**Background**
Small welding shops want to take MIG welding of brackets and frames off their welders' hands. They need a six-axis arc welding robot arm that stands on the welding table, complete with its torch. The cabinet, welding supply and wire feeder are already in the booth, and a spring there holds up the welding cable. The maker is a small machine builder with a foundry and a machine shop.

**Goals**
- Carry 4 kg at the tool flange, torch included, with its centre up to 150 mm off the flange's axis.
- Reach at least 950 mm from the vertical turning axis to the wrist's centre, and turn at least 150° each way.
- Move the three main axes at 130°/s or more, and the three wrist axes at 300°/s or more.
- Return the wire's tip to within ±0.2 mm.
- Weld at 350 A with 1.2 mm wire under argon.
- A struck torch gives way, and stops both arm and arc.
- The arm stays where it is when power fails, and still knows its position after two years switched off.

**Constraints**
- 300 robots a year. No metal moulds or dies can be made for it, and each robot is assembled by hand.
- The cabinet gives three-phase 200 V, for motors rated at 1,500 W in all.
- Mass up to 80 kg.
- The base, with its connectors, stays within 450 by 300 mm. Above the base the arm is at most 260 mm wide, torch and welding cable aside, so that it can work between jigs.
- The table has four M12 holes on a 226 by 198 mm rectangle and two 8 mm dowels, 140 mm apart, on a line 7 mm ahead of the front holes.
- The tool flange follows ISO 9409-1-40-4-M6.
- Spatter, fume and grinding dust are always present. Motors and their leads must be shielded from them.

---

### What the torch asks of each joint

The payload weighs 39 N. At 150 mm off the flange's axis it puts 5.9 N m on the last joint. I allow its centre 100 mm ahead of the flange, which is 205 mm from the wrist's cross axis. The lever is then √(205² + 150²) = 254 mm, and the moment 10 N m; the wrist adds about 1.

For the shoulder I estimate 9.5 kg of forearm and wrist, and 7 kg of lower arm with its linkage. These masses are still to be weighed.

### Where the motors sit

| Choice | Taken | Rejected, and why |
|---|---|---|
| Elbow drive | Motor at the shoulder, with crank and rod in a parallelogram | Motor and reducer at the elbow: 3.2 kg at 393 mm, or 12 N m on the shoulder |
| Shoulder motors | Across the turret, driving by belts | In line behind the reducers: each motor is 110 mm long and would start 93 mm from the middle, so 406 mm wide against 260 allowed |
| J5 and J6 motors | Across the front forearm | At the elbow: relieves J3 by only 3.8 N m, and needs nested shafts through J4 |

The parallelogram limits the angle between lower arm and forearm to 30–150°. I accept that.

The shoulder stands 235 mm ahead of J1 and 305 mm up. The lower arm is 400 mm long. The wrist's centre lies 455 mm along the forearm, whose axis is 85 mm above the elbow. With the arm at 10.5° and the forearm at −19.5°, reach is 235 + 393.3 + 457.3 = 1,086 mm.

### Six drives from two sizes of motor

J1 to J3 each have a 400 W motor, J4 to J6 each a 100 W one: 1,500 W in all. Every motor has a brake and an absolute encoder. Each axis has a strain-wave reducer with a crossed-roller bearing.

| Axis | Holding load, N m | Belt × reducer | Rated / peak, N m | Speed, °/s |
|---|---|---|---|---|
| J1 | none | 1.5 × 81 | 115 / 340 | 150 |
| J2 | 66 | 1.2 × 120 | 137 / 217 | 160 |
| J3 | 51 | 1.2 × 120 | 75 / 117 | 170 |
| J4 | 11 | 1.5 × 50 | 18 / 23 | 340 |
| J5 | 11 | 1 × 51 | 12 / 23 | 340 |
| J6 | 5.9 | 0.67 × 80 | 7.7 / 16 | 520 |

J2's load is 13.5 kg × 9.81 × 0.393 m = 52 N m, plus 14 for the lower arm. J3's is 39 N × 0.72 m = 28 N m for the payload, plus about 23 for the forearm. At full reach J1 swings an estimated 15 kg m²; its peak torque brings that to speed in 15 × 2.62 / 340 = 0.12 s. J6's motor runs fastest: 520/6 × 53.3 = 4,620 rpm, of 5,000 allowed.

Friction under the output screws carries the torque. On J2, eight M6 at 10 kN give 8 × 10,000 × 0.15 × 0.022 = 264 N m against 217. J6 is similar: 20 against 16. Scatter in tightening can eat that fifth, so the screws' class and torque must still be fixed. At each output face a register does the centring and one diamond pin the clocking; a round pin would fight the register.

### The linkage and its pivots

The rod's force peaks at both ends of the elbow's travel: 117 / (0.115 × sin 30°) = 2.0 kN. Its 28 by 17 mm section lies 7 mm off the pivot line and sees 2,000 / 470 + 14,000 / 2,200 = 11 MPa, against a yield of about 165 for A356-T6. The eyes, 6 mm thick round their pressed bearings, still need a fatigue sum.

The elbow runs on two angular contact bearings, back to back, and the rod's ends on pairs of ball bearings. A ground shim sets 0.02 mm of preload, because play here would show at the wire.

### Stops that spare the castings

J1's steel dog meets a sleeved 16 mm pin in the base at 171°. The drive's peak puts 340 / 0.122 = 2.8 kN on it. At the collar, 35 mm below, that is 243 MPa, under S355's yield. In a crash the pin bends, and is pulled by its M6 thread and changed.

J2 lands on urethane blocks. J3 has only two small buffers.

### Leads that twist but never pull on a plug

Seven leads, 24 mm across, rise through a 28 mm tube in J1's hollow reducer. Four pass J4 in a 14.5 mm bore. Each of the first four axes has a free length between two clamps: 750 mm for J1, 200 for J2, 320 for J3 and 560 for J4. J1 therefore twists its leads by 170 / 0.75 = 227° per metre. The welding cable and the sensor's thin lead stay outside, so that they can be changed quickly.

Three lithium cells on a board behind the turret keep the encoders' count: 7.8 Ah / 0.3 mA = 26,000 h.

### The torch end

A bought shock sensor lets the torch tilt 5° and opens the stop circuit. Phenolic plate and bushes part it from the arm. A 50 mm² braid takes the current round it, at 7 A/mm². The copper neck carries 4 A/mm² at its threaded end. Nozzle and tip holder are stock 350 A parts, and the tip is a stock M6 one.

### Pieces for 300 robots without dies

| Pieces | Material | Process | What it asks of the shape |
|---|---|---|---|
| Base, turret | Cast iron | Sand casting, milling | Draft, 2 mm of stock, cored rooms |
| Crank | Ductile iron | Sand casting | Slit hub, clamped by two M8 |
| Lower arm, rod, forearms, wrist body, torch bracket | A356, T6 | Sand casting, boring | Opposed bores finished in line |
| Cast covers | A356 | Sand casting | One faced rim |
| Motor plates, base floor, lead and connector plates | S235 | Laser | Flat; one bend on the floor |
| Top panel; forearm hood | DC01; 5052-H32 | Laser; hood rolled | Constant thickness |
| Neck cover | DC01 | Spinning | Round |
| Pins, shafts, hubs, spacers, stop dog | C45, 42CrMo4; stop pin S355 | Turning | Few set-ups |
| Tool flange | Stainless 303 | Turning | Register and recess in one chucking |
| Lead guides | PA12 | Powder sintering | No tooling, free shapes |
| Torch clamps | Brass | Milling | Slit, with pinch screws |
| Tool mount; wrist nose, pivot caps | 6061-T6 | Milling; turning | Solid stock |
| Sensor insulator; bushes | Phenolic | Milling; turning | No laser: charred edges conduct |
| Torch neck; J4 lead tube | Copper; acetal | Tube bending; turning | Smooth bore |
| Battery board | FR4 | Etching | Flat |

Motors, gear sets, belts, bearings, seals and connectors are bought. The reducer housings, the short motor bodies and the wrist motors' short shafts are made to order.

### Putting it together, and getting back in

The base takes J1's reducer, then the turret. The lower arm goes between the cheeks and is bolted to J2; crank and J3 follow. Rear forearm, rod, front forearm and wrist come next, then harness, covers and torch.

The driven pulleys have no flanges, so a slack belt slides over them; motors slide in slots to tension it. Cells are changed behind the rear cover, one at a time, every two years. Four M10 holes under the top panel take eye bolts.

### Check against the brief

| Target | Verdict |
|---|---|
| 4 kg, 150 mm off axis | Calculated with the centre up to 100 mm ahead of the flange; J5 is tight, at 11 of 12 N m, so it isn't settled until the wrist is weighed, and may need a larger driven pulley |
| Reach 950 mm; turn ±150° | Met: 1,086 mm; ±170° |
| 130 and 300°/s | Met one axis at a time: 150 and 340°/s at the slowest. J2 and J3 turning the same way together share 5,000 / 144 × 6 = 208°/s |
| ±0.2 mm | To be tested |
| 350 A, 1.2 mm wire, argon | Sized for it; the braid's heating is to be tested |
| Torch gives way and stops arm and arc | Missed at full speed: the wire's tip gives 352 × tan 5° = 31 mm, but J1 takes at least 150 × 0.12 / 2 = 9° to stop, or 170 mm at the wrist. Speed near the jigs must be capped, or the sensor given more travel; stopping distance to be tested |
| Holds when power fails | Six brakes; to be tested under load |
| Two years switched off | Met from fresh cells: 26,000 h against 17,520; change part-used ones before such a lay-up |
| 200 V, 1,500 W | Met |
| 80 kg | Estimated 70 kg with cables; to be weighed |
| Base 450 × 300 mm | Met: 386 × 254, before the cabinet's plugs go on; their hoods, yet to be chosen, have 64 mm |
| Width 260 mm | Met: 228 |
| Table holes, ISO flange | Met: bolts 226 × 198 mm, dowels 140 mm apart and 7 mm ahead; four M6 on a 40 mm circle, 50 mm register |
| Shielding from spatter | Motors are covered; at shoulder and elbow the leads hang in the open, and their spatter-proof sleeves aren't in the model yet. Sleeves and dust sealing to be tested |
| 300 a year, no dies | No dies: met, by sand, laser and sintering. Six robots a week: not shown until machining and assembly hours are added up |

Weak spots, all still open:
- A payload centred more than 100 mm ahead of the flange, or a welding cable that drags, needs its own check on J5. Where this torch's own centre lies is still to be worked out from its parts.
- A full-speed runaway of J3 ends on metal; the forearm and rod pivots must then be inspected, as a cracked one could drop the forearm on someone. Before release J3's two buffers must grow until a test at 170°/s, with 4 kg on the flange, ends short of metal, which may cost some elbow travel and part of the 136 mm of reach in hand; the model still has the small buffers. J2's zero is checked after any crash.
- J6 turns when J5 does, so the controller must correct it. It must also stop short where two axes together would bring crank or torch against the turret. Whether the booth's cabinet can do both is a question for the buyer.
- The side covers may hold small voids in their unloaded rims; the foundry must add feeders there.

design.py (build123d, millimetres) builds the pieces and their assembly, and ends with product, the parts list, where each made piece names the folder of its shop programs. Its other words: bodies: what moves as one, the first standing still; joins: how the copies of a body hold; joints: a tree, each at 0 in the pose drawn; loops: pins that close a linkage; couples: gears, screws, belts and cables; cables: drawn only; order: each copy with the way it comes from, and how far; show: about six seconds of the product at work; stands: false if it is held, hung or bolted down; mounted: what a wall, door or bench holds; bends: pressed aside as the other moves; yearly: how many are made in a year; spec: the ratings, loads, sizes and flows of such a product; drives: what moves each axis; tools: tool points with their payload. Part 1 of 6:

FILE: design.py
"""Six-axis arc welding robot with a front parallelogram rod, shock sensor and MIG torch."""

import math
from functools import cache
from typing import NamedTuple

from build123d import *


FRONT, BACK, FAR, NEAR, UP, DOWN = (1, 0, 0), (-1, 0, 0), (0, 1, 0), (0, -1, 0), (0, 0, 1), (0, 0, -1)
SIDES = (-1, 1)  # near, far
DRAFT, STOCK = 1.2, 2  # of the sand castings
PRINT = 22  # how far a sand core stands out of its casting
SLIP, PRESS = 0.03, 0.03  # play of a pilot or a bonded journal, and interference of a pin in its ear, on the diameter
LEAD = 0.5  # lead-in chamfer
PITCH = {3: 0.5, 4: 0.7, 5: 0.8, 6: 1, 8: 1.25, 10: 1.5, 12: 1.75, 20: 2}  # M20 is a fine thread
CLEAR = {3: 3.4, 4: 4.5, 5: 5.5, 6: 6.6, 8: 9, 10: 11, 12: 14}
CAP_HEAD = {3: 5.5, 4: 7, 5: 8.5, 6: 10, 8: 13, 10: 16}  # ISO 4762
SINK = {3: 6.5, 4: 8, 5: 9.5, 6: 11, 8: 14}
DRILL_POINT, JIG_POINT = 140, 118

# ---------------------------------------------------------------- axes and pose
SHOULDER_X, SHOULDER_Z = 235, 305
ARM, CRANK, ELBOW_DROP, FOREARM, WRIST = 400, 115, 85, 455, 105
ARM_ANGLE, FOREARM_ANGLE, WRIST_ANGLE, TOOL_ANGLE = 100.5, 23, -119, -20

# Each link's frame has x along the link and y across the robot.
ON_TURRET = Location()
ON_ARM = Pos(SHOULDER_X, 0, SHOULDER_Z) * Rot(0, -ARM_ANGLE, 0)
ON_CRANK = Pos(SHOULDER_X, 0, SHOULDER_Z) * Rot(0, -FOREARM_ANGLE, 0)
ON_ROD = ON_CRANK * Pos(CRANK, 0, 0) * Rot(0, FOREARM_ANGLE - ARM_ANGLE, 0)
ON_FOREARM = ON_ARM * Pos(ARM, 0, 0) * Rot(0, ARM_ANGLE - FOREARM_ANGLE, 0) * Pos(0, 0, ELBOW_DROP)
ON_WRIST = ON_FOREARM * Pos(FOREARM, 0, 0) * Rot(0, -WRIST_ANGLE, 0)
ON_TOOL = ON_WRIST * Rot(TOOL_ANGLE, 0, 0)


# ---------------------------------------------------------------- outlines and bodies
def polar(r, angle, x=0, y=0):
    return x + r * math.cos(math.radians(angle)), y + r * math.sin(math.radians(angle))


def ring(d, count, start=0):
    """The places on a bolt circle."""
    return [polar(d / 2, start + 360 * k / count) for k in range(count)]


def grid(xs, ys):
    return [(x, y) for x in xs for y in ys]


def facing(at, way, x=None):
    """The plane through a point that looks along way."""
    return Plane(at, x_dir=x or (FAR if abs(Vector(way).X) > 0.9 else FRONT), z_dir=way)


def hull(circles, inset=0):
    """The path that runs anticlockwise round circles (x, y, r), as corners (in, out, centre, turn); a negative r is a hollow."""
    circles = [(x, y, r - inset) for x, y, r in circles]
    normals = [math.degrees(math.atan2(b[1] - a[1], b[0] - a[0]) - math.acos((a[2] - b[2]) / math.dist(a[:2], b[:2]))) for a, b in zip(circles, circles[1:] + circles[:1])]
    return [(polar(r, normals[k - 1], x, y), polar(r, normals[k], x, y), (x, y), math.copysign(1, r)) for k, (x, y, r) in enumerate(circles)]


def corners(points):
    """The path through points (x, y) or (x, y, r), where a positive r rounds the corner and a negative one chamfers it."""
    path = []
    for before, point, after in zip(points[-1:] + points[:-1], points, points[1:] + points[:1]):
        here, r = Vector(point[:2]), point[2] if len(point) > 2 else 0
        back, on = (Vector(before[:2]) - here).normalized(), (Vector(after[:2]) - here).normalized()
        half = math.radians(back.get_angle(on)) / 2
        leg = r / math.tan(half) if r > 0 else -r
        centre = tuple(here + (back + on).normalized() * (r / math.sin(half)))[:2] if r > 0 else None
        path.append((tuple(here + back * leg)[:2], tuple(here + on * leg)[:2], centre, math.copysign(1, on.cross(back).Z)))
    return path


def oblong(x0, x1, y0, y1, r):
    return corners([(x0, y0, r), (x1, y0, r), (x1, y1, r), (x0, y1, r)])


def disc(x, y, r):
    return [((x + r, y), (x - r, y), (x, y), 1), ((x - r, y), (x + r, y), (x, y), 1)]


def outline(path):
    """The face inside a path."""
    if len(path) == 2 and path[0][2] == path[1][2]:
        return Face(Wire.make_circle(math.dist(path[0][0], path[0][2]), Plane(path[0][2])))
    edges = []
    for (start, end, centre, turn), following in zip(path, path[1:] + path[:1]):
        if centre:
            edges.append(Edge.make_tangent_arc(start, Vector(centre[1] - start[1], start[0] - centre[0]) * turn, end))
        elif math.dist(start, end) > 1e-6:
            edges.append(Edge.make_line(start, end))
        if math.dist(end, following[0]) > 1e-6:
            edges.append(Edge.make_line(end, following[0]))
    face = Face(Wire(edges))
    return face if face.normal_at().Z > 0 else -face


def slab(path, start, end, edge=0, draft=DRAFT, plane=Plane.XZ, slope=0):
    """A drafted prism from start to end along the plane's normal, its far edge rounded; slope drops the far face along x."""
    with BuildPart() as part:
        extrude(outline(path), end - start + 3 * bool(slope), taper=draft)
        if slope:
            split(bisect_by=Plane((0, 0, end - start), z_dir=(slope, 0, 1)), keep=Keep.BOTTOM)
        if edge:
            fillet(max(part.faces().filter_by(GeomType.PLANE), key=lambda face: face.normal_at().Z).edges(), edge)
    return plane.offset(start) * part.part.solid()


def twin(path, half, edge=0, draft=DRAFT, slope=0):
    """A side outline (x, z) drawn out to both sides of the parting plane y = 0."""
    with BuildPart() as part:
        add(slab(path, 0, half, edge, draft, slope=slope))
        mirror(about=Plane.XZ)
    return part.part


def handed(side, near):
    """A shape of the near side (-1), or its mirror image on the far side (1)."""
    return near if side < 0 else near.mirror(Plane.XZ)


def beside(side, path, start, end, edge=0, draft=DRAFT):
    return handed(side, slab(path, start, end, edge, draft))


def turned(points, plane=Plane.XY):
    """The solid of revolution of a half section (r, z) about the plane's normal."""
    with BuildPart() as part:
        revolve(Plane.XZ * outline(corners(points)), Axis.Z)
    return plane * part.part.solid()


def barrel(d, start, end, plane=Plane.XY, bore=0):
    return turned([(bore / 2, start), (d / 2, start), (d / 2, end), (bore / 2, end)], plane)


def across(x, path):
    """A cross section (y, z) of a link at x."""
    return Plane.YZ.offset(x) * outline(path)


# ---------------------------------------------------------------- machined features
class Flat(NamedTuple):
    """A face milled right across."""
    plane: Plane


class Pocket(NamedTuple):
    """A milled pocket (x0, x1, y0, y1, corner radius), whose floor lies in the plane."""
    plane: Plane
    size: tuple
    height: float


class Seat(NamedTuple):
    """A bore or spot face that runs down from the plane; cored is the hole that is there before it."""
    plane: Plane
    d: float
    depth: float
    cored: float = 0
    fit: bool = False
    lead: float = 0


class Bore(NamedTuple):
    """Roughed seats that lie in line, finished in one pass from the plane."""
    plane: Plane
    d: float
    depth: float


class Spigot(NamedTuple):
    """A round register that stands on the plane, cleared out to outer."""
    plane: Plane
    d: float
    height: float
    outer: float


class Holes(NamedTuple):
    """Holes that run down from the plane: drill, ream, tap or spot (flat floor). sink: a counterbore's diameter and its height above the plane."""
    plane: Plane
    spots: list
    d: float
    depth: float
    kind: str = "drill"
    sink: tuple = None
    above: float = 0
    jig: bool = False

    def places(self, lift=0):
        return [self.plane.location * Pos(x, y, lift) for x, y in self.spots]

    def pilot(self):
        """Diameter and depth of the drilled hole."""
        if self.kind == "tap":
            return round((self.d - PITCH[self.d]) * 20 + 0.01) / 20, self.depth + 3 * PITCH[self.d]
        return (self.d - 0.2, self.depth + (not self.jig)) if self.kind == "ream" else (self.d, self.depth)

    def cutter(self):
        d, depth = self.pilot()
        top = self.sink[1] if self.sink else self.above
        mouth = [(self.sink[0] / 2, top), (self.sink[0] / 2, 0), (self.d / 2, 0)] if self.sink else [(self.d / 2, top)]
        core = [(d / 2, -self.depth), (d / 2, -depth)] if depth > self.depth else []
        tip = depth + (self.kind != "spot") * d / 2 / math.tan(math.radians((JIG_POINT if self.jig else DRILL_POINT) / 2))
        return turned([(0, top), *mouth, (self.d / 2, -self.depth), *core, (0, -tip)])

    def threads(self):
        return [{"male": False, "d": self.d, "pitch": PITCH[self.d], "from": list(a.position), "to": list(b.position)} for a, b in zip(self.places(), self.places(-self.depth))]


def side_face(side, y, x=0, z=0):
    """The face at distance y on the near (-1) or far (1) side."""
    return facing((x, side * y, z), (0, side, 0))


def on_side(side, spots):
    """Places (x, z) in the coordinates of a side face."""
    return [(x, -side * z) for x, z in spots]


def from_behind(spots):
    """Places in the coordinates of a face that looks the other way."""
    return [(x, -y) for x, y in spots]


def mark(at, way, d):
    """A dimple by which an axis is read."""
    return Holes(facing(at, way, UP if not way[2] else FRONT), [(0, 0)], d, 0.8, above=0.6, jig=True)


def earth_spot(tap):
    """The bare face under an earth lug."""
    return Holes(tap.plane.offset(STOCK), tap.spots, 14, STOCK, "spot")


def cutters(cut, reach=900):
    """The metal that a feature takes away."""
    if isinstance(cut, Flat):
        return [cut.plane * Solid.make_box(2 * reach, 2 * reach, reach, Plane((-reach, -reach, 0)))]
    if isinstance(cut, Pocket):
        return [cut.plane * Solid.extrude(outline(oblong(*cut.size)), (0, 0, cut.height))]
    if isinstance(cut, Seat):
        r = cut.d / 2
        return [turned([(0, 0), (r + cut.lead, 0), *[(r, -cut.lead)] * bool(cut.lead), (r, -cut.depth), (0, -cut.depth)], cut.plane)]
    if isinstance(cut, Bore):
        return [barrel(cut.d, -cut.depth, 0, cut.plane)]
    if isinstance(cut, Spigot):
        return [barrel(cut.outer, 0, cut.height, cut.plane, cut.d)]
    cutter = cut.cutter()
    return [place * cutter for place in cut.places()]


def finished(blank, cuts, cores=()):
    """A blank, less its sand cores, with its faces, seats and holes."""
    with BuildPart() as part:
        add(blank)
        for core in cores:
            add(core, mode=Mode.SUBTRACT)
        for cut in cuts:
            if not isinstance(cut, Holes):
                add(cutters(cut), mode=Mode.SUBTRACT)
        add([solid for cut in cuts if isinstance(cut, Holes) for solid in cutters(cut)], mode=Mode.SUBTRACT)
    return part.part


# ---------------------------------------------------------------- bought drive units
class Motor(NamedTuple):
    """AC servo motor: flange face at z = 0, shaft toward +z, sockets toward +y."""
    square: float
    stator: float
    brake: float
    encoder: float
    pilot: float
    circle: float
    screw: int
    shaft: float
    shaft_length: float
    flange: float
    socket: float


# Flanges, pilots and shaft diameters are those of standard 60 and 40 mm motors; the short bodies, and the wrist motors' short shafts, are built to order
MAIN_MOTOR = Motor(60, 66, 26, 18, 50, 70, 5, 14, 30, 7, 9)
WRIST_MOTOR = Motor(40, 46, 19, 13, 30, 46, 4, 8, 20, 6, 7)
MOTOR_PILOT_LENGTH = 2.5


class Reducer(NamedTuple):
    """Strain-wave unit with a crossed roller bearing: output face at z = 0, the rest toward -z."""
    d: float
    proud: float  # of the output over the housing
    length: float  # of the housing
    output: float
    output_length: float
    cup: float
    wave: float  # width of the wave generator
    back: float  # thickness of the housing's back
    seal: float
    circle: float
    screws: int
    start: float  # angle of the first screw
    screw: int
    output_circle: float
    output_screws: int
    output_screw: int
    ratio: int
    dowel: int
    dowel_circle: float
    nose: float = 0  # length of the register ahead of the housing's flange

    def bolts(self, turn=0):
        return ring(self.circle, self.screws, self.start + turn)

    def dowels(self):
        return [(0, -self.dowel_circle / 2)]


# Catalogue gear sets in housings built to order: J1 size 32 and J2 size 25 with the long cup; J3 size 25, J4 and J5 size 17, and J6 size 14 of the flat type
J1_REDUCER = Reducer(118, 6, 50, 100, 18, 82, 16, 10, 4, 130, 8, 22.5, 6, 84, 8, 6, 80, 6, 84)
SHOULDER_REDUCER = Reducer(85, 2, 48, 56, 15, 62, 10, 3, 3, 76, 8, 22.5, 5, 44, 8, 6, 120, 5, 44, 12)
J3_REDUCER = SHOULDER_REDUCER._replace(proud=1, length=39, output_length=14, wave=7, back=7, nose=3)
J4_REDUCER = Reducer(62, 2.5, 30, 44, 12, 43, 9, 6, 2, 55, 8, 22.5, 3, 34, 6, 4, 50, 4, 34)
J5_REDUCER = Reducer(62, 1, 21, 44, 10, 43, 7, 3, 2, 55, 6, 30, 3, 34, 6, 3, 50, 3, 34)
J6_REDUCER = Reducer(54, 2.5, 18, 36, 9, 35, 6, 3, 2, 47, 6, 0, 3, 18, 6, 3, 80, 3, 30)
J1_FLANGE, J1_FLANGE_THICK, J1_HOLLOW, J4_HOLLOW = 142, 12, 34, 19
SHOULDER_PILOT, J5_PILOT, J6_PILOT, PILOT_DEPTH = 24, 20, 30, 3
# At each output a register centres the mating piece, the screws carry the torque, and one diamond pin clocks it. The pin is pressed into that piece, its lands along the bolt circle,
# and slips into the reducer, so no pressing force passes the crossed rollers.
DIAMOND_LAND, DIAMOND_FLANK, DIAMOND_GAP = 0.2, 30, 0.5  # width of a land in diameters, angle of a flank, and room under the tip
DIAMOND_FIT = {6: "r6", 5: "s6", 4: "s6", 3: "s6"}  # of the shank, by its diameter: lighter in the turret's grey iron
DIAMOND_PRESS = {"r6": 0.015, "s6": 0.02}  # tight in its H7 hole, so that the pin can't turn
WAVE_SCREW, WAVE_FLOOR = 4, 3.5  # the end screw that draws the J5 and J6 wave generators onto their shafts


class Pulley(NamedTuple):
    """HTD timing pulley, its inner face at z = 0."""
    teeth: int
    pitch: int
    bore: float
    width: float
    flanged: bool
    screw: int
    screw_length: int
    key: int = 0
    boss: float = 0

    @property
    def r(self):
        return self.teeth * self.pitch / math.tau - {5: 0.57, 3: 0.38}[self.pitch]

    @property
    def screw_tip(self):
        """Radius of the key's back or the shaft's flat."""
        return self.bore / 2 + (0.4 * self.key if self.key else -FLAT)


FLAT = 0.5  # depth of the flats on the small shafts
# The driven pulleys have no flanges, so that a slackened belt slides over them. Every set screw ends below the floor of the grooves.
J1_MOTOR_PULLEY, J1_PULLEY = Pulley(24, 5, 14, 14, True, 4, 6, 5), Pulley(36, 5, 42, 14, False, 3, 3, 4)
SHOULDER_MOTOR_PULLEY, SHOULDER_PULLEY = Pulley(20, 5, 14, 12, True, 4, 4, 5), Pulley(24, 5, 14, 12, False, 4, 6, 5)
WRIST_PULLEY, J4_PULLEY = Pulley(24, 3, 8, 12, True, 3, 5, 0, 2), Pulley(36, 3, 24, 12, False, 3, 3)
J6_MOTOR_PULLEY, PLAIN_PULLEY = WRIST_PULLEY._replace(teeth=36), WRIST_PULLEY._replace(flanged=False)
BELT_WIDTH = 9
BELTS = {  # length, motor pulley, driven pulley
    "J1": (265, J1_MOTOR_PULLEY, J1_PULLEY), "J2": (535, SHOULDER_MOTOR_PULLEY, SHOULDER_PULLEY), "J3": (430, SHOULDER_MOTOR_PULLEY, SHOULDER_PULLEY),
    "J4": (159, WRIST_PULLEY, J4_PULLEY), "J5": (264, WRIST_PULLEY, PLAIN_PULLEY), "J6": (393, J6_MOTOR_PULLEY, PLAIN_PULLEY)}


def centres(axis):
    """The distance between the pulleys that an axis's stock belt gives."""
    length, small, large = BELTS[axis]
    free = length - (small.teeth + large.teeth) * small.pitch / 2
    return round((free + math.sqrt(free ** 2 - 8 * (large.r - small.r) ** 2)) / 4, 1)


class Bearing(NamedTuple):
    bore: float
    d: float
    width: float
    inner: float  # outside of the inner ring

    @property
    def tight_seat(self):
        """The middle of an N7 bore."""
        return self.d - (0.015 if self.d > 18 else 0.01)

    @property
    def journal(self):
        """Radius of a k5 journal."""
        return (self.bore + 0.01) / 2


B6903, B688, B6206, B6810, B6808 = Bearing(17, 30, 7, 21.2), Bearing(8, 16, 5, 10.6), Bearing(30, 62, 16, 40), Bearing(50, 65, 7, 55), Bearing(40, 52, 7, 44)
B7203 = Bearing(17, 40, 12, 24)

# ---------------------------------------------------------------- travel, stops and zero
J1_LIMIT, ARM_LIMITS, ELBOW_LIMITS, WRIST_LIMIT = 170, (10.5, 150.5), (30, 150), 120  # the arm from level, the elbow between arm and forearm
OVERRUN, ELBOW_OVERRUN = 3, 1.5  # from a limit to its buffer
PAD_D, PAD_THICK, PAD_FLOOR = 20, 8, 2.3
# To find the encoders' zero, a gauge pin goes into the base and the stop dog's flat is brought against it (J1), or the pin joins two reamed holes:
# far cheek and arm (J2), arm and crank (J3), far prong and wrist (J5). J4 and J6 are set by a pair of marks.
J1_GAUGE, J2_GAUGE, J3_GAUGE, J5_GAUGE = (8, 160), (5, 48, 30), (5, 62, -25), (4, 31)  # diameter, then radius, angle or both
ZERO_ARM, ZERO_ELBOW, J6_MARK = 120, 35, 135

# ---------------------------------------------------------------- leads
MAIN_LEAD, WRIST_LEAD, ENCODER_LEAD, TRUNK, SENSOR_LEAD, EARTH_LEAD, LINER, WIRE = 6, 4.5, 4, 8, 3.5, 3, 3.5, 1.2
LANE, GROMMET_D, GUIDE_WALL, J1_GROMMET_D, LEAD_SHEET = 2.6, 20, 4, 32, 3
# Where each lead (x, y, diameter) lies in the grommets that clamp it.
J1_LEADS = {"J6": (0, 0, WRIST_LEAD), **{name: (*polar(8, angle), d) for name, angle, d in (
    ("J2", 40, MAIN_LEAD), ("trunk", 110, TRUNK), ("J1", 180, MAIN_LEAD), ("J5", 235, WRIST_LEAD), ("J4", 280, WRIST_LEAD), ("J3", 335, MAIN_LEAD))}}
ARM_LEADS, J4_LEADS = ([(x, lane, d) for d, lane in ((WRIST_LEAD, -LANE), (ENCODER_LEAD, LANE)) for x in row] for row in ((-2 * LANE, 0, 2 * LANE), (-LANE, LANE)))
ARM_EARTH = (0, LANE + 3.6, EARTH_LEAD)
# The couplings: z along the leads, and a foot with two screws on the +x side.
COUPLING_W, COUPLING_H, COUPLING_LENGTH, COUPLING_FOOT, COUPLING_FOOT_THICK = 16, 14, 30, 9, 3
COUPLING_HOLES = Holes(facing(((COUPLING_W + COUPLING_FOOT) / 2, -COUPLING_H / 2, COUPLING_LENGTH / 2), FAR), grid([0], (-9, 9)), 4, 9, "spot")  # for heat-set inserts


def coupling_holes(place):
    return COUPLING_HOLES._replace(plane=Plane(place * COUPLING_HOLES.plane.location))


# ---------------------------------------------------------------- base
FOOT_X, FOOT_Y, FOOT_H = 130, 126, 12
FOOT_BOLTS, FOOT_DOWELS = grid((-113, 113), (-99, 99)), grid([120], (-70, 70))
BASE_R, BASE_TOP, BASE_WALL, BASE_ROUND = 124, 97, 10, 17
NECK_R, NECK_FOOT, NECK_TOP, NECK_SHEET, NECK_COVER_TOP, NECK_HOLE = 102.5, 100, 118, 1.5, 122.5, 104
NECK_SCREWS, NECK_SCREW_Z, NECK_PLAY = [-9 + 30 * k for k in range(12)], 113, 0.5
DECK_Z, DECK_UNDER = 100, 84
BOX_X, BOX_Y, BOX_TOP, BOX_MID = -222, 66, 99, 48
PLUG_X, PLUG_D, PLUG_FLANGE, PLUG_SEAT = -176, 38, 46, 63.5
# The J1 stop: a steel dog under the turret meets a sleeved pin that stands free in a well of the base. The pin bears the drive's peak torque (2.8 kN) without a set.
# In a crash it bends at 7 to 9 kN, which spares the castings, takes the swinging arm's 51 J in under 12 mm, and is then changed.
STOP_R, STOP_FOOT, STOP_FLOOR, STOP_TOP, STOP_WELL, STOP_BOSS, STOP_SEAT = 122, 50, 78, 122, 34, 52, 18
STOP_PIN_D, STOP_COLLAR, STOP_NECK, STOP_SLEEVE = 16, (22, 3), 14, (22, 14)  # collar and sleeve: diameter and height
DOG_SHANK, DOG_HEAD, DOG_FLATS, DOG_PRESS, DOG_BOSS = (15, 24), (26, 14), 16, 0.015, 15  # a light fit, which spares the iron round it; a set screw locks it
CONNECTOR_PLATE, CONNECTOR_SHEET, CONNECTOR_Y = (-58, 58, -42, 42, 5), 5, 25
# Bulkhead housings of size 6B.
CONNECTOR_W, CONNECTOR_H, CONNECTOR_LENGTH = 43, 80, 29
CONNECTOR_CUTOUT, CONNECTOR_SCREWS = (-17.5, 17.5, -24, 24, 4), grid((-16, 16), (-35, 35))
BOX_FACE = facing((BOX_X, 0, BOX_MID), BACK, NEAR)
PLATE_TAPS = Holes(BOX_FACE, grid((-52, 52), (-27, 27)), 4, 6.5, "tap")
DECK_TAPS = Holes(Plane.XY.offset(DECK_Z), J1_REDUCER.bolts(), J1_REDUCER.screw, DECK_Z - DECK_UNDER + 2, "tap")
UNDERSIDE = facing((0, 0, 0), DOWN)
EARTH_TAP = Holes(facing((-165, -20, DECK_UNDER + 2.5), DOWN), [(0, 0)], 5, 8, "tap")  # under the box's roof
# A sheet floor shuts the J1 twist loop in, and its upturned tab clamps the loop's fixed end.
BASE_FLOOR_R, BASE_FLOOR_Z, TAB_X, TAB_HALF, J1_LOOP_Z, J1_LOOP_R = 113, 6, -150, 23, 34, 82
FLOOR_TAPS = Holes(facing((0, 0, BASE_FLOOR_Z), DOWN), ring(2 * BASE_FLOOR_R - 12, 3), 4, 9, "tap")
BASE_TOOLING = [Holes(Plane.XY.offset(DECK_Z), ring(2 * 85, 4, 45), CLEAR[5], DECK_Z - DECK_UNDER, jig=True)]


def neck_holes(r, d, depth, kind):
    return [Holes(facing((*polar(r, a), NECK_SCREW_Z), (*polar(1, a), 0), UP), [(0, 0)], d, depth, kind, jig=True) for a in NECK_SCREWS]


BASE_CUTS = [
    Flat(UNDERSIDE),
    Seat(Plane.XY.offset(NECK_TOP + 3), 2 * NECK_R + 12, 3, 2 * NECK_R - 20),
    Spigot(Plane.XY.offset(NECK_FOOT), 2 * NECK_R - NECK_PLAY, NECK_TOP - NECK_FOOT, 2 * NECK_R + 16),
    Seat(Plane.XY.offset(DECK_Z + 4), J1_FLANGE + 8, 4, J1_REDUCER.d - 7),
    Seat(Plane.XY.offset(DECK_Z), J1_REDUCER.d, DECK_Z - DECK_UNDER + 1, J1_REDUCER.d - 7, True, LEAD),
    Holes(Plane.XY.offset(BOX_TOP), [polar(STOP_R, J1_GAUGE[1])], J1_GAUGE[0], 9, "ream", above=1),
    Holes(Plane.XY.offset(BOX_TOP), [(-STOP_R, 0)], STOP_WELL, BOX_TOP - STOP_FLOOR, "spot", above=1), Holes(Plane.XY.offset(STOP_FLOOR), [(-STOP_R, 0)], STOP_SEAT, STOP_FLOOR - STOP_FOOT + 1, "ream"),
    DECK_TAPS, earth_spot(EARTH_TAP), EARTH_TAP,
    Seat(UNDERSIDE, 2 * BASE_FLOOR_R + 2, BASE_FLOOR_Z, 2 * BASE_FLOOR_R - 32), FLOOR_TAPS,
    Holes(UNDERSIDE, FOOT_BOLTS, CLEAR[12], FOOT_H + 1), Holes(Plane.XY.offset(FOOT_H + 4), FOOT_BOLTS, 26, 5.5, "spot"), Holes(UNDERSIDE, FOOT_DOWELS, 8, FOOT_H + 2, "ream"),
    Flat(BOX_FACE),
    Pocket(BOX_FACE.offset(-BASE_WALL - 5), (-44, 44, -31, 31, 9), BASE_WALL + 5),
    PLATE_TAPS,
    *[cut for s in SIDES for cut in (Seat(side_face(s, BOX_Y + 1, PLUG_X, BOX_MID), PLUG_FLANGE + 3, BOX_Y + 1 - PLUG_SEAT), Seat(side_face(s, PLUG_SEAT, PLUG_X, BOX_MID), PLUG_D, BASE_WALL + 2, lead=LEAD))],
    *neck_holes(NECK_R, 4, 11, "tap")]

# ---------------------------------------------------------------- turret
TURRET_BACK, TURRET_FRONT, TURRET_BOTTOM, TURRET_TOP, TURRET_CORNER, TURRET_WALL = -92, 156, 125, 288, 24, 8
CHEEK_R, CHEEK_IN, TURRET_HALF, COVER_HALF, COVER_EDGE, COVER_WALL = 53.5, 46, 74, 112, 20, 4
TURRET_SIDE = [(TURRET_BACK + TURRET_CORNER, TURRET_BOTTOM + TURRET_CORNER, TURRET_CORNER), (104, TURRET_BOTTOM + TURRET_CORNER, TURRET_CORNER), (SHOULDER_X, SHOULDER_Z, CHEEK_R),
               (119, TURRET_TOP + 30, -30), (TURRET_BACK + TURRET_CORNER, TURRET_TOP - TURRET_CORNER, TURRET_CORNER)]
COVER_BACK_X = -68
COVER_SIDE = [(max(x, COVER_BACK_X + TURRET_CORNER), z, r) for x, z, r in TURRET_SIDE]
SIDE_PANEL, PANEL_PROUD = [(-20, 142, 14), (108, 142, 16), (172, 212, 20), (172, 252, 8), (-20, 252, 10)], 2
TURRET_FOOT, J1_FACE, FLOOR_TOP, J1_BORE = 124, 126, 137, 60
J1_PULLEY_Z, J1_PLATE_Z, MAIN_PLATE = 139, 159, 5
J1_MOTOR_X = -centres("J1")
WEB_Y, WEB_BORE, ROUGH_BORE = 57, 66, 0.6
BELT_ANGLE = {-1: 39.5, 1: 28}  # J3 on the near side, J2 on the far side
SHOULDER_MOTOR = {s: polar(-centres(axis), BELT_ANGLE[s], SHOULDER_X, SHOULDER_Z) for s, axis in zip(SIDES, ("J3", "J2"))}
SHOULDER_PLATE_SLOTS, J1_PLATE_SLOTS, SLOT_TRAVEL, SHOULDER_TRAVEL = grid((-44, 44), (-10, 10)), grid((-5, 10), (-45, 45)), 3, 6
COVER_SCREWS = {s: [(-3, 242), (-3, 156), (110, 156), (158, 239 if s < 0 else 214), (213, 238)] for s in SIDES}
DOME_ANGLE, COVER_SEAT, COVER_BOSS = 40, 98, 6.5
DOME_SCREW = polar(SHOULDER_REDUCER.circle / 2, DOME_ANGLE, SHOULDER_X, SHOULDER_Z)
REDUCER_BACK = WEB_Y + SHOULDER_REDUCER.length - SHOULDER_REDUCER.nose
SHOULDER_PULLEY_Y = REDUCER_BACK + 1
OUTPUT_Y = {s: WEB_Y - unit.nose - unit.proud for s, unit in zip(SIDES, (J3_REDUCER, SHOULDER_REDUCER))}
# The J2 stops: the arm's back lands on a wide urethane block on the turret's nose; going forward, a lug of each leg meets a long urethane block on its cheek.
# The pair takes the arm's 33 J and its weight in 8 mm; with the drive still pushing at its peak, in 13 mm.
LEANING_BACK = Pos(SHOULDER_X, 0, SHOULDER_Z) * Rot(0, -ARM_LIMITS[1] - OVERRUN, 0)
NOSE_PAD_X, NOSE_PAD_SEAT, CHEEK_PAD_Y, CHEEK_PAD_R = 86, 55, 35, 50
NOSE_PAD, NOSE_PAD_THICK, NOSE_PAD_SWING = (-12.5, 12.5, -35, 35, 2), 16, 6  # the last is the angle that the legs leave free for the block's stroke
CHEEK_PAD, CHEEK_PAD_LENGTH = (-9.5, 9.5, -11, 11, 2), 30
NOSE_PAD_TAPS = Holes(Plane(LEANING_BACK * facing((NOSE_PAD_X, 0, NOSE_PAD_SEAT), DOWN).location), grid([0], (-20, 20)), 4, 9, "tap", jig=True)
CHEEK_PAD_TAPS = Holes(facing((SHOULDER_X - CHEEK_PAD_LENGTH, 0, SHOULDER_Z - CHEEK_PAD_R), FRONT), grid((-CHEEK_PAD_Y, CHEEK_PAD_Y), [0]), 4, 9, "tap", jig=True)
TOP_PANEL, TOP_SHEET, TOP_FACE = (-90, 114, -68, 68, 6), 2, Plane.XY.offset(TURRET_TOP + 1)
REAR_FACE = facing((TURRET_BACK - 1, 0, 211), BACK, NEAR)
REAR_COVER, REAR_COVER_DEPTH = (-72, 72, -65, 65, 18), 33
BOARD_SIZE, BOARD_THICK, BOARD_SPACER = (-64, 64, -42, 42, 3), 1.6, 4
TOP_TAPS = Holes(TOP_FACE, grid((-80, 13, 106), (-61, 61)), 4, 15, "tap")
# The robot is lifted by four M10 eye bolts, in holes under the top panel, and travels folded: J2 at -50 and J3 at 60.
EYE_BOLT_TAPS = Holes(TOP_FACE, grid((-10, 88), (-62, 62)), 10, 18, "tap")
REAR_TAPS = Holes(REAR_FACE, grid((-60, 60), (-53, 53)), 4, 14, "tap")
BOARD_TAPS = Holes(REAR_FACE, grid((-59, 59), (-36, 36)), 3, 14, "tap")
J1_BOLTS, J1_GRIP = ring(J1_REDUCER.output_circle, J1_REDUCER.output_screws, 22.5), 6
J1_PLATE_TAPS = Holes(Plane.XY.offset(J1_PLATE_Z), [(J1_MOTOR_X + x, y) for x, y in J1_PLATE_SLOTS], 5, 10, "tap")
DOG_SEAT = Holes(facing((STOP_R, 0, TURRET_FOOT), DOWN), [(0, 0)], DOG_SHANK[0], DOG_SHANK[1] + 6, "ream")
DOG_SET_TAP = Holes(facing((STOP_R + DOG_BOSS, 0, TURRET_FOOT + DOG_SHANK[1] / 2), FRONT), [(0, 0)], 5, DOG_BOSS - DOG_SHANK[0] / 2 + 2, "tap", jig=True)
# A plate on two posts clamps the J1 loop's turning end. A pocket in the front wall carries the turret's coupling, clamps the J2 loop, and gives it room.
LEAD_PLATE_TAPS = Holes(Plane.XY.offset(163), grid([30], (-46, 46)), 4, 9, "tap", jig=True)
LEAD_Y, GROMMET_Z, POCKET_BACK, POCKET_FLOOR, POCKET_SEAT = -10, 261, 102, 246.5, TURRET_FRONT - 1.5
POCKET_WINDOW, POCKET_WALL, POCKET_EAR = (LEAD_Y - 14, LEAD_Y + 14, 219, 276, 8.5), 2, 3
POCKET_TAPS = Holes(Plane.YZ.offset(POCKET_SEAT), grid([LEAD_Y + 23], (241, 259)), 4, TURRET_WALL + 2, "tap", jig=True)
TURRET_COUPLING = Plane.YZ.location * Pos(LEAD_Y - 4, GROMMET_Z + 0.5, 52)
TURRET_EARTH_TAP = Holes(facing((46, -47, 270), UP, NEAR), [(0, 0)], 5, 8, "tap", jig=True)
COVER_TAPS = {s: Holes(side_face(s, TURRET_HALF), on_side(s, COVER_SCREWS[s]), 4, 13, "tap") for s in SIDES}
SHOULDER_PLATE_TAPS = {s: Holes(side_face(s, TURRET_HALF, *SHOULDER_MOTOR[s]), SHOULDER_PLATE_SLOTS, 5, 11, "tap") for s in SIDES}
WEB_TAPS = {s: Holes(side_face(s, WEB_Y, SHOULDER_X, SHOULDER_Z), on_side(s, SHOULDER_REDUCER.bolts(DOME_ANGLE)), SHOULDER_REDUCER.screw, WEB_Y - CHEEK_IN + 2, "tap") for s in SIDES}
TOOLING_SPOTS = {-1: grid((24, 54), (182, 236)), 1: grid((112, 134), (182, 232))}  # opposite the motor windows
TURRET_TOOLING = [Holes(side_face(s, TURRET_HALF + STOCK), on_side(s, TOOLING_SPOTS[s]), CLEAR[5], TURRET_WALL + 5, jig=True) for s in SIDES]
TURRET_CUTS = [
    *[cut for s in SIDES for cut in (
        Flat(side_face(s, TURRET_HALF)),
        Seat(side_face(s, TURRET_HALF, SHOULDER_X, SHOULDER_Z), SHOULDER_REDUCER.d + 1, TURRET_HALF - WEB_Y, WEB_BORE - 6),
        Seat(side_face(s, WEB_Y, SHOULDER_X, SHOULDER_Z), WEB_BORE - ROUGH_BORE, WEB_Y - CHEEK_IN + 1, WEB_BORE - 6, lead=0.8),
        WEB_TAPS[s], COVER_TAPS[s], SHOULDER_PLATE_TAPS[s])],
    Bore(side_face(1, WEB_Y, SHOULDER_X, SHOULDER_Z), WEB_BORE, 2 * WEB_Y + 1),
    Holes(side_face(1, TURRET_HALF, SHOULDER_X, SHOULDER_Z), on_side(1, [polar(J2_GAUGE[1], ZERO_ARM + J2_GAUGE[2])]), J2_GAUGE[0], TURRET_HALF - CHEEK_IN + 1, "ream"),
    NOSE_PAD_TAPS, CHEEK_PAD_TAPS,
    Flat(facing((0, 0, TURRET_FOOT), DOWN)),
    Seat(facing((0, 0, TURRET_FOOT), DOWN), J1_REDUCER.output, J1_FACE - TURRET_FOOT, J1_BORE - 6, True, LEAD),
    Seat(facing((0, 0, J1_FACE), DOWN), J1_BORE, FLOOR_TOP - J1_FACE + 1, J1_BORE - 6),
    DOG_SEAT, DOG_SET_TAP, Holes(facing((0, 0, J1_FACE), DOWN), from_behind(J1_REDUCER.dowels()), J1_REDUCER.dowel, FLOOR_TOP - J1_FACE + 1, "ream"),
    Pocket(TOP_FACE, (TOP_PANEL[0] - 8, TOP_PANEL[1] + 4, -76, 76, 11), 4), TOP_TAPS, EYE_BOLT_TAPS,
    Holes(J1_PLATE_TAPS.plane.offset(3), J1_PLATE_TAPS.spots, 19, 3, "spot"), J1_PLATE_TAPS._replace(jig=True),
    Holes(Plane.XY.offset(FLOOR_TOP + 1), J1_BOLTS, 13, FLOOR_TOP + 1 - J1_FACE - J1_GRIP, "spot"), Holes(facing((0, 0, J1_FACE), DOWN), J1_BOLTS, CLEAR[6], J1_GRIP + 1),
    Holes(Plane.XY.offset(FLOOR_TOP + 1), [(J1_MOTOR_X, 0)], 24, FLOOR_TOP - J1_PLATE_Z - MAIN_PLATE + MAIN_MOTOR.shaft_length + 3, "spot"),
    Flat(REAR_FACE), REAR_TAPS, BOARD_TAPS,
    LEAD_PLATE_TAPS, earth_spot(TURRET_EARTH_TAP), TURRET_EARTH_TAP,
    Pocket(Plane.YZ.offset(TURRET_FRONT - TURRET_WALL - 2), POCKET_WINDOW, TURRET_WALL + 4), Pocket(POCKET_TAPS.plane, (LEAD_Y + 6, LEAD_Y + 34, 229, 271, 8.5), STOCK), POCKET_TAPS]
COVER_HOLES = {s: Holes(side_face(s, COVER_SEAT), on_side(s, [*COVER_SCREWS[s], DOME_SCREW]), CLEAR[4], COVER_SEAT - TURRET_HALF + 0.1, sink=(SINK[4], COVER_HALF + PANEL_PROUD + 1 - COVER_SEAT)) for s in SIDES}
SIDE_COVER_CUTS = {s: [Flat(facing((0, s * TURRET_HALF, 0), (0, -s, 0))), Seat(facing((DOME_SCREW[0], s * (REDUCER_BACK - 3), DOME_SCREW[1]), (0, -s, 0)), 16, 3), COVER_HOLES[s]] for s in SIDES}
REAR_COVER_HOLES = Holes(Plane.XY.offset(16), REAR_TAPS.spots, CLEAR[4], 17, sink=(SINK[4], REAR_COVER_DEPTH - 15))
REAR_COVER_CUTS = [Flat(UNDERSIDE), REAR_COVER_HOLES]

# ---------------------------------------------------------------- pivots
# Pin and sleeve are pressed into their ears. The screw draws the inner rings solid onto their spacer; the sleeve's head stays clear of its ear.
# A shim behind the far outer ring sets the preload. It is picked for each pivot, in steps of 0.01: the spacer's measured length, less the eye's measured shoulder,
# less what the two outer rings stand out on their inner sides under a gauge load of 50 N, plus PRELOAD.
PIN_JOURNAL, PIN_HEAD, PIN_HEAD_THICK, PIN_SCREW, PRELOAD, SLEEVE_GAP, SHIM = 21, 29, 3, 6, 0.02, 0.3, 0.5
CAP_SEAT, CAP_SEAT_DEPTH, EYE_BORE, SPACER_BORE, PRY_NOTCH = 35, 3.5, 25, 17.2, (8, 1.5)
ROD_CAP, ELBOW_CAP = (46, 4), (56, 5.5)  # diameter, height
EYE_HALF, FORK_GAP, FORK_HALF = 9, 10.5, 20
LUG_HALF, LUG_GAP, LUG_R, EAR_GAP, EAR_HALF = 27, 12, 26, 28.5, 38


def fork_cuts(x, z, half, boss, notch):
    """Both ears of a pivot: faced, counterbored for pin head and cap, notched under the cap's rim to prise it off, and reamed in line."""
    return [*[cut for s in SIDES for cut in (Seat(side_face(s, half + 3, x, z), boss, 3), Seat(side_face(s, half, x, z), CAP_SEAT, CAP_SEAT_DEPTH, fit=True, lead=0.3),
                                             Holes(side_face(s, half, x, z), [(notch, 0)], *PRY_NOTCH, "spot"))],
            Holes(side_face(-1, half - CAP_SEAT_DEPTH, x, z), [(0, 0)], PIN_JOURNAL, 2 * half, "ream")]


def eye_cuts(x, z, half, boss, bearing):
    """The eye of a pivot: a bearing seat in each face, with a shoulder between; the far seat also takes the shim."""
    return [*[cut for s in SIDES for cut in (Seat(side_face(s, half + 3, x, z), boss, 3), Seat(side_face(s, half, x, z), bearing.tight_seat, bearing.width + SHIM * (s > 0), fit=True, lead=0.3))],
            Holes(side_face(-1, half - bearing.width, x, z), [(0, 0)], EYE_BORE, 2 * half - bearing.width)]


# ---------------------------------------------------------------- lower arm, crank and rod
HUB_R, ARM_DEEP, ARM_WAIST, EAR_R, ARM_HALF, ARM_TOP_HALF, ARM_EDGE, ARM_WALL = 50, 40, 30.5, 31, 42.5, 36.5, 12, 6.5
PAD_X, PAD_SEAT = 300, -28
ARM_SIDE = [(0, 0, HUB_R), (52, -ARM_DEEP - 60, -60), (PAD_X, -ARM_WAIST - 400, -400), (ARM, 0, EAR_R), (52, ARM_DEEP + 60, -60)]
LEG_IN, LEG_OUT, SCOOP_END, SCOOP_FLOOR, FORK_FRONT, FORK_BACK = 25, 43, 148, (108, -25), 346, 324
TAIL_R, STOP_LUG_R, STOP_LUG_ANGLE = 37.5, 60, 270 - ARM_LIMITS[0] + OVERRUN  # of the legs, which pass the cheeks' pads
STRIKE_FLOOR, STRIKE_RAMPS = 28.5, (10, 20)  # inside of the back wall, which is thicker where it lands on the nose pad
SADDLE_R, SADDLE_THICK, SADDLE_ARC = 42, 6, (49, 135)  # joins the legs behind the crank's hub, and carries the leads clear of it
SADDLE_TOP, SADDLE_LINER, CLIP_X, CLIP_WIDTH, CLIP_SCREW_Y = SADDLE_R + SADDLE_THICK / 2, 2, 7, 12, LEAD_Y + 15
SADDLE_ROOT = 4.5  # where its joint with the legs begins
SADDLE_LEAD_Z = SADDLE_TOP + SADDLE_LINER + 5
CLIP_TAP = Holes(Plane.XY.offset(SADDLE_TOP), [(CLIP_X, CLIP_SCREW_Y)], 4, SADDLE_THICK + 3, "tap", jig=True)
SADDLE_TAP = Holes(Plane(Rot(0, -25, 0) * Pos(0, CLIP_SCREW_Y, SADDLE_TOP)), [(0, 0)], 4, SADDLE_THICK + 2, "tap", jig=True)
ARM_LINER, ARM_LINER_ENDS, ARM_LINER_WALL = (-27, 27, -19, 24, 13), (170, 322), 1.5
ARM_LINER_INSERTS = Holes(Plane.XY.offset(ARM_LINER[3]), grid((146, 162), [0]), 5, 12, "spot")  # for heat-set inserts
ARM_LINER_HOLES = Holes(Plane.XY.offset(ARM_LINER[3] + 11), ARM_LINER_INSERTS.spots, CLEAR[4], 12, sink=(9, 4))
ARM_EARTH_TAP = Holes(facing((88, 12, 25), DOWN), [(0, 0)], 5, 8, "tap", jig=True)
ROD_DEEP, ROD_HALF, EYE_R = 28, 8.4, 21
SHOULDER_BOLTS = ring(SHOULDER_REDUCER.output_circle, SHOULDER_REDUCER.output_screws, 22.5)
LEG_HOLES = Holes(facing((0, LEG_IN + 8, 0), NEAR), SHOULDER_BOLTS, CLEAR[6], LEG_OUT - LEG_IN - 6, sink=(12.5, 9))
# The J3 stops: the rod's upper eye meets the pad on the arm's front, its lower eye the pad in the scoop.
SCOOP_PAD_ANGLE = 60
SCOOP_PAD = polar(EYE_R + PAD_THICK, SCOOP_PAD_ANGLE, *polar(CRANK, ELBOW_OVERRUN - ELBOW_LIMITS[0]))
PAD_TAP = Holes(facing((PAD_X, 0, PAD_SEAT), DOWN), [(0, 0)], 4, 11, "tap")
SCOOP_PAD_TAP = Holes(Plane(Pos(SCOOP_PAD[0], 0, SCOOP_PAD[1]) * Rot(0, 270 - SCOOP_PAD_ANGLE, 0)), [(0, 0)], 4, 13, "tap", jig=True)
LEG_SHOULDER = 57

ARM_CUTS = [
    *[Flat(side_face(s, LEG_OUT)) for s in SIDES],
    Seat(side_face(-1, LEG_OUT), B6206.tight_seat, B6206.width, LEG_SHOULDER - 5, True, LEAD),
    Seat(side_face(-1, LEG_OUT - B6206.width), LEG_SHOULDER, 3, LEG_SHOULDER - 5),
    Holes(facing((0, LEG_IN, 0), NEAR), [(0, 0)], SHOULDER_PILOT, LEG_OUT - LEG_IN + 3, "ream", above=1),
    LEG_HOLES, Holes(side_face(1, LEG_OUT), from_behind(SHOULDER_REDUCER.dowels()), SHOULDER_REDUCER.dowel, 8, "ream", jig=True),
    *[Holes(side_face(1, LEG_OUT), on_side(1, [polar(r, angle)]), d, depth, "ream") for (d, r, angle), depth in ((J2_GAUGE, 10), (J3_GAUGE, LEG_OUT - LEG_IN + 1))],
    *fork_cuts(ARM, 0, EAR_HALF, 2 * EAR_R + 2, ELBOW_CAP[0] / 2),
    Holes(PAD_TAP.plane.offset(4), [(0, 0)], PAD_D + 0.5, 4, "spot"), PAD_TAP, SCOOP_PAD_TAP,
    CLIP_TAP, SADDLE_TAP, ARM_LINER_HOLES, earth_spot(ARM_EARTH_TAP), ARM_EARTH_TAP]
# The crank's slit hub is clamped on its shaft, and carries the torque without play; the key only clocks it.
CRANK_HUB_R, CRANK_END_R, CRANK_HALF, CRANK_HUB_HALF = 36, 23, 18.5, 23
CRANK_SLIT, CRANK_CLAMP_SPOTS, CRANK_CLAMP_SEAT = 2, grid([-24.5], (-8.5, 8.5)), 12
KEY_W, KEY_H, KEY_LENGTH, KEY_SUNK = 8, 7, 40, 4  # DIN 6885 A
KEY_BACK = B6206.bore / 2 - KEY_SUNK + KEY_H
KEYWAY_TOP = KEY_BACK + 0.3
CRANK_SET_TAPS = Holes(facing((0, 0, -CRANK_HUB_R + 2), DOWN), [(0, -9), (0, 9)], 8, CRANK_HUB_R - B6206.bore / 2 + 2, "tap", sink=(10, 3))
CRANK_CLAMP_HOLES = Holes(facing((0, 0, -CRANK_CLAMP_SEAT), DOWN), CRANK_CLAMP_SPOTS, CLEAR[8], CRANK_CLAMP_SEAT - CRANK_SLIT)
CRANK_CUTS = [*[Flat(side_face(s, CRANK_HUB_HALF)) for s in SIDES], Seat(side_face(-1, CRANK_HUB_HALF), B6206.bore, 2 * CRANK_HUB_HALF + 1, B6206.bore - 6, True, LEAD),
              Holes(side_face(-1, CRANK_HUB_HALF), [(0, 0)], B6206.bore - 6, 2 * CRANK_HUB_HALF + 3),
              Holes(side_face(1, CRANK_HALF), on_side(1, [polar(J3_GAUGE[1], ZERO_ELBOW + J3_GAUGE[2])]), J3_GAUGE[0], 8, "ream", above=1),
              *fork_cuts(CRANK, 0, FORK_HALF, 2 * CRANK_END_R + 3, -ROD_CAP[0] / 2),
              Pocket(CRANK_CLAMP_HOLES.plane, (-CRANK_HUB_R - 7, -17.5, -31, 31, 6.5), CRANK_HUB_R - CRANK_CLAMP_SEAT), CRANK_CLAMP_HOLES, Holes(UNDERSIDE, CRANK_CLAMP_SPOTS, 8, 31, "tap", above=CRANK_SLIT), CRANK_SET_TAPS]
ROD_SIDE = [(0, 0, EYE_R), (ARM, 0, EYE_R), (ARM - 42, ROD_DEEP - EYE_R + 40, -40), (42, ROD_DEEP - EYE_R + 40, -40)]
ROD_CUTS = [cut for x in (0, ARM) for cut in eye_cuts(x, 0, EYE_HALF, 2 * EYE_R + 2, B6903)]

# ---------------------------------------------------------------- rear forearm
HOOD_BACK, HOOD_FRONT, HOOD_HALF, HOOD_TOP, HOOD_HEM, HOOD_ROUND, HOOD_SHEET = -101, 163, 43, 40, -37, 30, 1.5
HOOD_SCREWS, DECK_TOP, DECK_HALF = grid((-93, 33, 156), [-26]), -17, HOOD_HALF - HOOD_SHEET
COLLAR_R, COLLAR_END, TAIL_LOW, TAIL_HALF, TAIL_THICK = 38, 198, -66, 26, 9
J4_WALL, J4_BACK, J4_PLATE_X, J4_PULLEY_X, WRIST_PLATE = 131, 140, 113, 117, 4
J4_FACE = J4_BACK + J4_REDUCER.length + J4_REDUCER.proud
J4_MOTOR_Z, BELLY_R, J4_SEAL = -centres("J4"), 29.5, 8.5
J4_PLATE_SLOTS = grid((-29, 29), (15, 27))
J4_WELL_BACK, J4_WELL_FLOOR = J4_PLATE_X - 18, J4_MOTOR_Z - 23.5  # the cored well into which the motor's flange and plate slide to tension the belt
COLLAR_FACE, TAIL_FACE = Plane.YZ.offset(COLLAR_END), facing((HOOD_BACK, 0, 0), BACK, NEAR)
HOOD_TAPS = {s: Holes(side_face(s, DECK_HALF), on_side(s, HOOD_SCREWS), 4, 12, "tap") for s in SIDES}
J4_WALL_TAPS = Holes(Plane.YZ.offset(J4_BACK), J4_REDUCER.bolts(), J4_REDUCER.screw, J4_BACK - J4_WALL + 3, "tap", jig=True)
J4_PLATE_TAPS = Holes(facing((J4_PLATE_X, 0, J4_MOTOR_Z), BACK, NEAR), J4_PLATE_SLOTS, 4, 9, "tap", jig=True)
HARNESS_X, HARNESS_SEAT, HARNESS_OUTLINE = -24, -30, (-84, 24, -32, 32, 4)
J4_LOOP_X, J4_LOOP_Y, J4_LOOP_Z = 74, 22, 12  # where the J4 loop's fixed end is clamped
FOREARM_COUPLING = Plane.YZ.location * Pos(J4_LOOP_Y, J4_LOOP_Z, 20)
HARNESS_TAPS = Holes(facing((HARNESS_X, 0, HARNESS_SEAT), UP), grid([0], (-22, 22)), 4, 9, "tap")
TAIL_TAPS = Holes(TAIL_FACE, [(-25, 21), (25, 21), (-15, -50), (15, -50)], 4, 9, "tap")
REAR_FOREARM_CUTS = [
    *[cut for s in SIDES for cut in (Pocket(side_face(s, DECK_HALF), (HOOD_BACK - 14, HOOD_FRONT + 0.5, -56, 56, 11), 4), HOOD_TAPS[s])],
    *eye_cuts(0, -ELBOW_DROP, LUG_HALF, 50, B7203), *fork_cuts(CRANK, -ELBOW_DROP, FORK_HALF, 2 * CRANK_END_R + 1, -ROD_CAP[0] / 2),
    Flat(COLLAR_FACE),
    Seat(COLLAR_FACE, B6810.d, J4_SEAL + B6810.width, 40, True, LEAD),
    Seat(COLLAR_FACE.offset(-J4_SEAL - B6810.width), J4_REDUCER.d, COLLAR_END - J4_SEAL - B6810.width - J4_BACK, 40, True),
    Flat(TAIL_FACE), TAIL_TAPS,
    Pocket(Plane.XY.offset(J4_MOTOR_Z + 6), (J4_PLATE_X - 14, J4_PLATE_X, -40, 40, 4.5), 30),
    Pocket(HARNESS_TAPS.plane, (-10, 10, -32, 32, 4.5), STOCK + 1), HARNESS_TAPS,
    J4_WALL_TAPS, J4_PLATE_TAPS, mark((COLLAR_END - 3.5, 0, COLLAR_R), UP, 4)]
TAIL_COVER_HOLES = Holes(Plane.XY.offset(4), TAIL_TAPS.spots, CLEAR[4], 5, sink=(SINK[4], TAIL_THICK - 3))
TAIL_COVER_CUTS = [Flat(UNDERSIDE), TAIL_COVER_HOLES]

# ---------------------------------------------------------------- front forearm
ROOT_X, ROOT_SEAT, ROOT_WALL = COLLAR_END + 1, 4, 217
FORE_DEEP, FORE_HALF, FORE_WALL, FORE_FULL, COVER_BACK, PRONG_IN, CROTCH = 41, 46, 5.5, 276, 251, 36.5, 393
FORE_COVER_R, FORE_COVER_THICK, OVAL_R, OVAL_TOP, OVAL_SLOPE = 40, 3.5, 32.5, 64, 35
FORE_COVER_RIM = FORE_HALF - 1.5  # as cast
FORE_SCREWS = [*grid((COVER_BACK, 322, 425), (-36, 36)), (FOREARM + 36, 0)]
WRIST_MOTOR_X = {-1: FOREARM - centres("J5"), 1: FOREARM - centres("J6")}  # the far oval is longer
WRIST_PLATE_Y, WRIST_PLATE_SLOTS, WRIST_PULLEY_Y = 38.5, grid((-11, 11), (-27, 27)), 47
J5_HUB_D, J5_HUB_FLANGE, J5_HUB_SEAT, J5_HUB_TOP, J5_HUB_CIRCLE = 44, 61, 42, 45, 53
FORK_PORT, FORK_PORT_SEAT = 44, 50  # for the driver of the J4 output screws
DIAL_X, DIAL_MARKS = ROOT_X + 3.5, 36
ENCODER_ROOM = (42, 42)  # diameter of the spot face behind each wrist motor, and its distance from the middle
FORE_TAPS = {s: Holes(side_face(s, FORE_HALF), on_side(s, FORE_SCREWS), 3, 6, "tap") for s in SIDES}
WRIST_PLATE_TAPS = {s: Holes(side_face(s, WRIST_PLATE_Y, WRIST_MOTOR_X[s]), WRIST_PLATE_SLOTS, 3, 8, "tap") for s in SIDES}
J5_HUB_TAPS = Holes(side_face(-1, J5_HUB_SEAT, FOREARM), ring(J5_HUB_CIRCLE, 6, 30), 3, 7, "tap")
J4_BOLTS = ring(J4_REDUCER.output_circle, J4_REDUCER.output_screws)
ROOT_FACE = facing((ROOT_X, 0, 0), BACK)
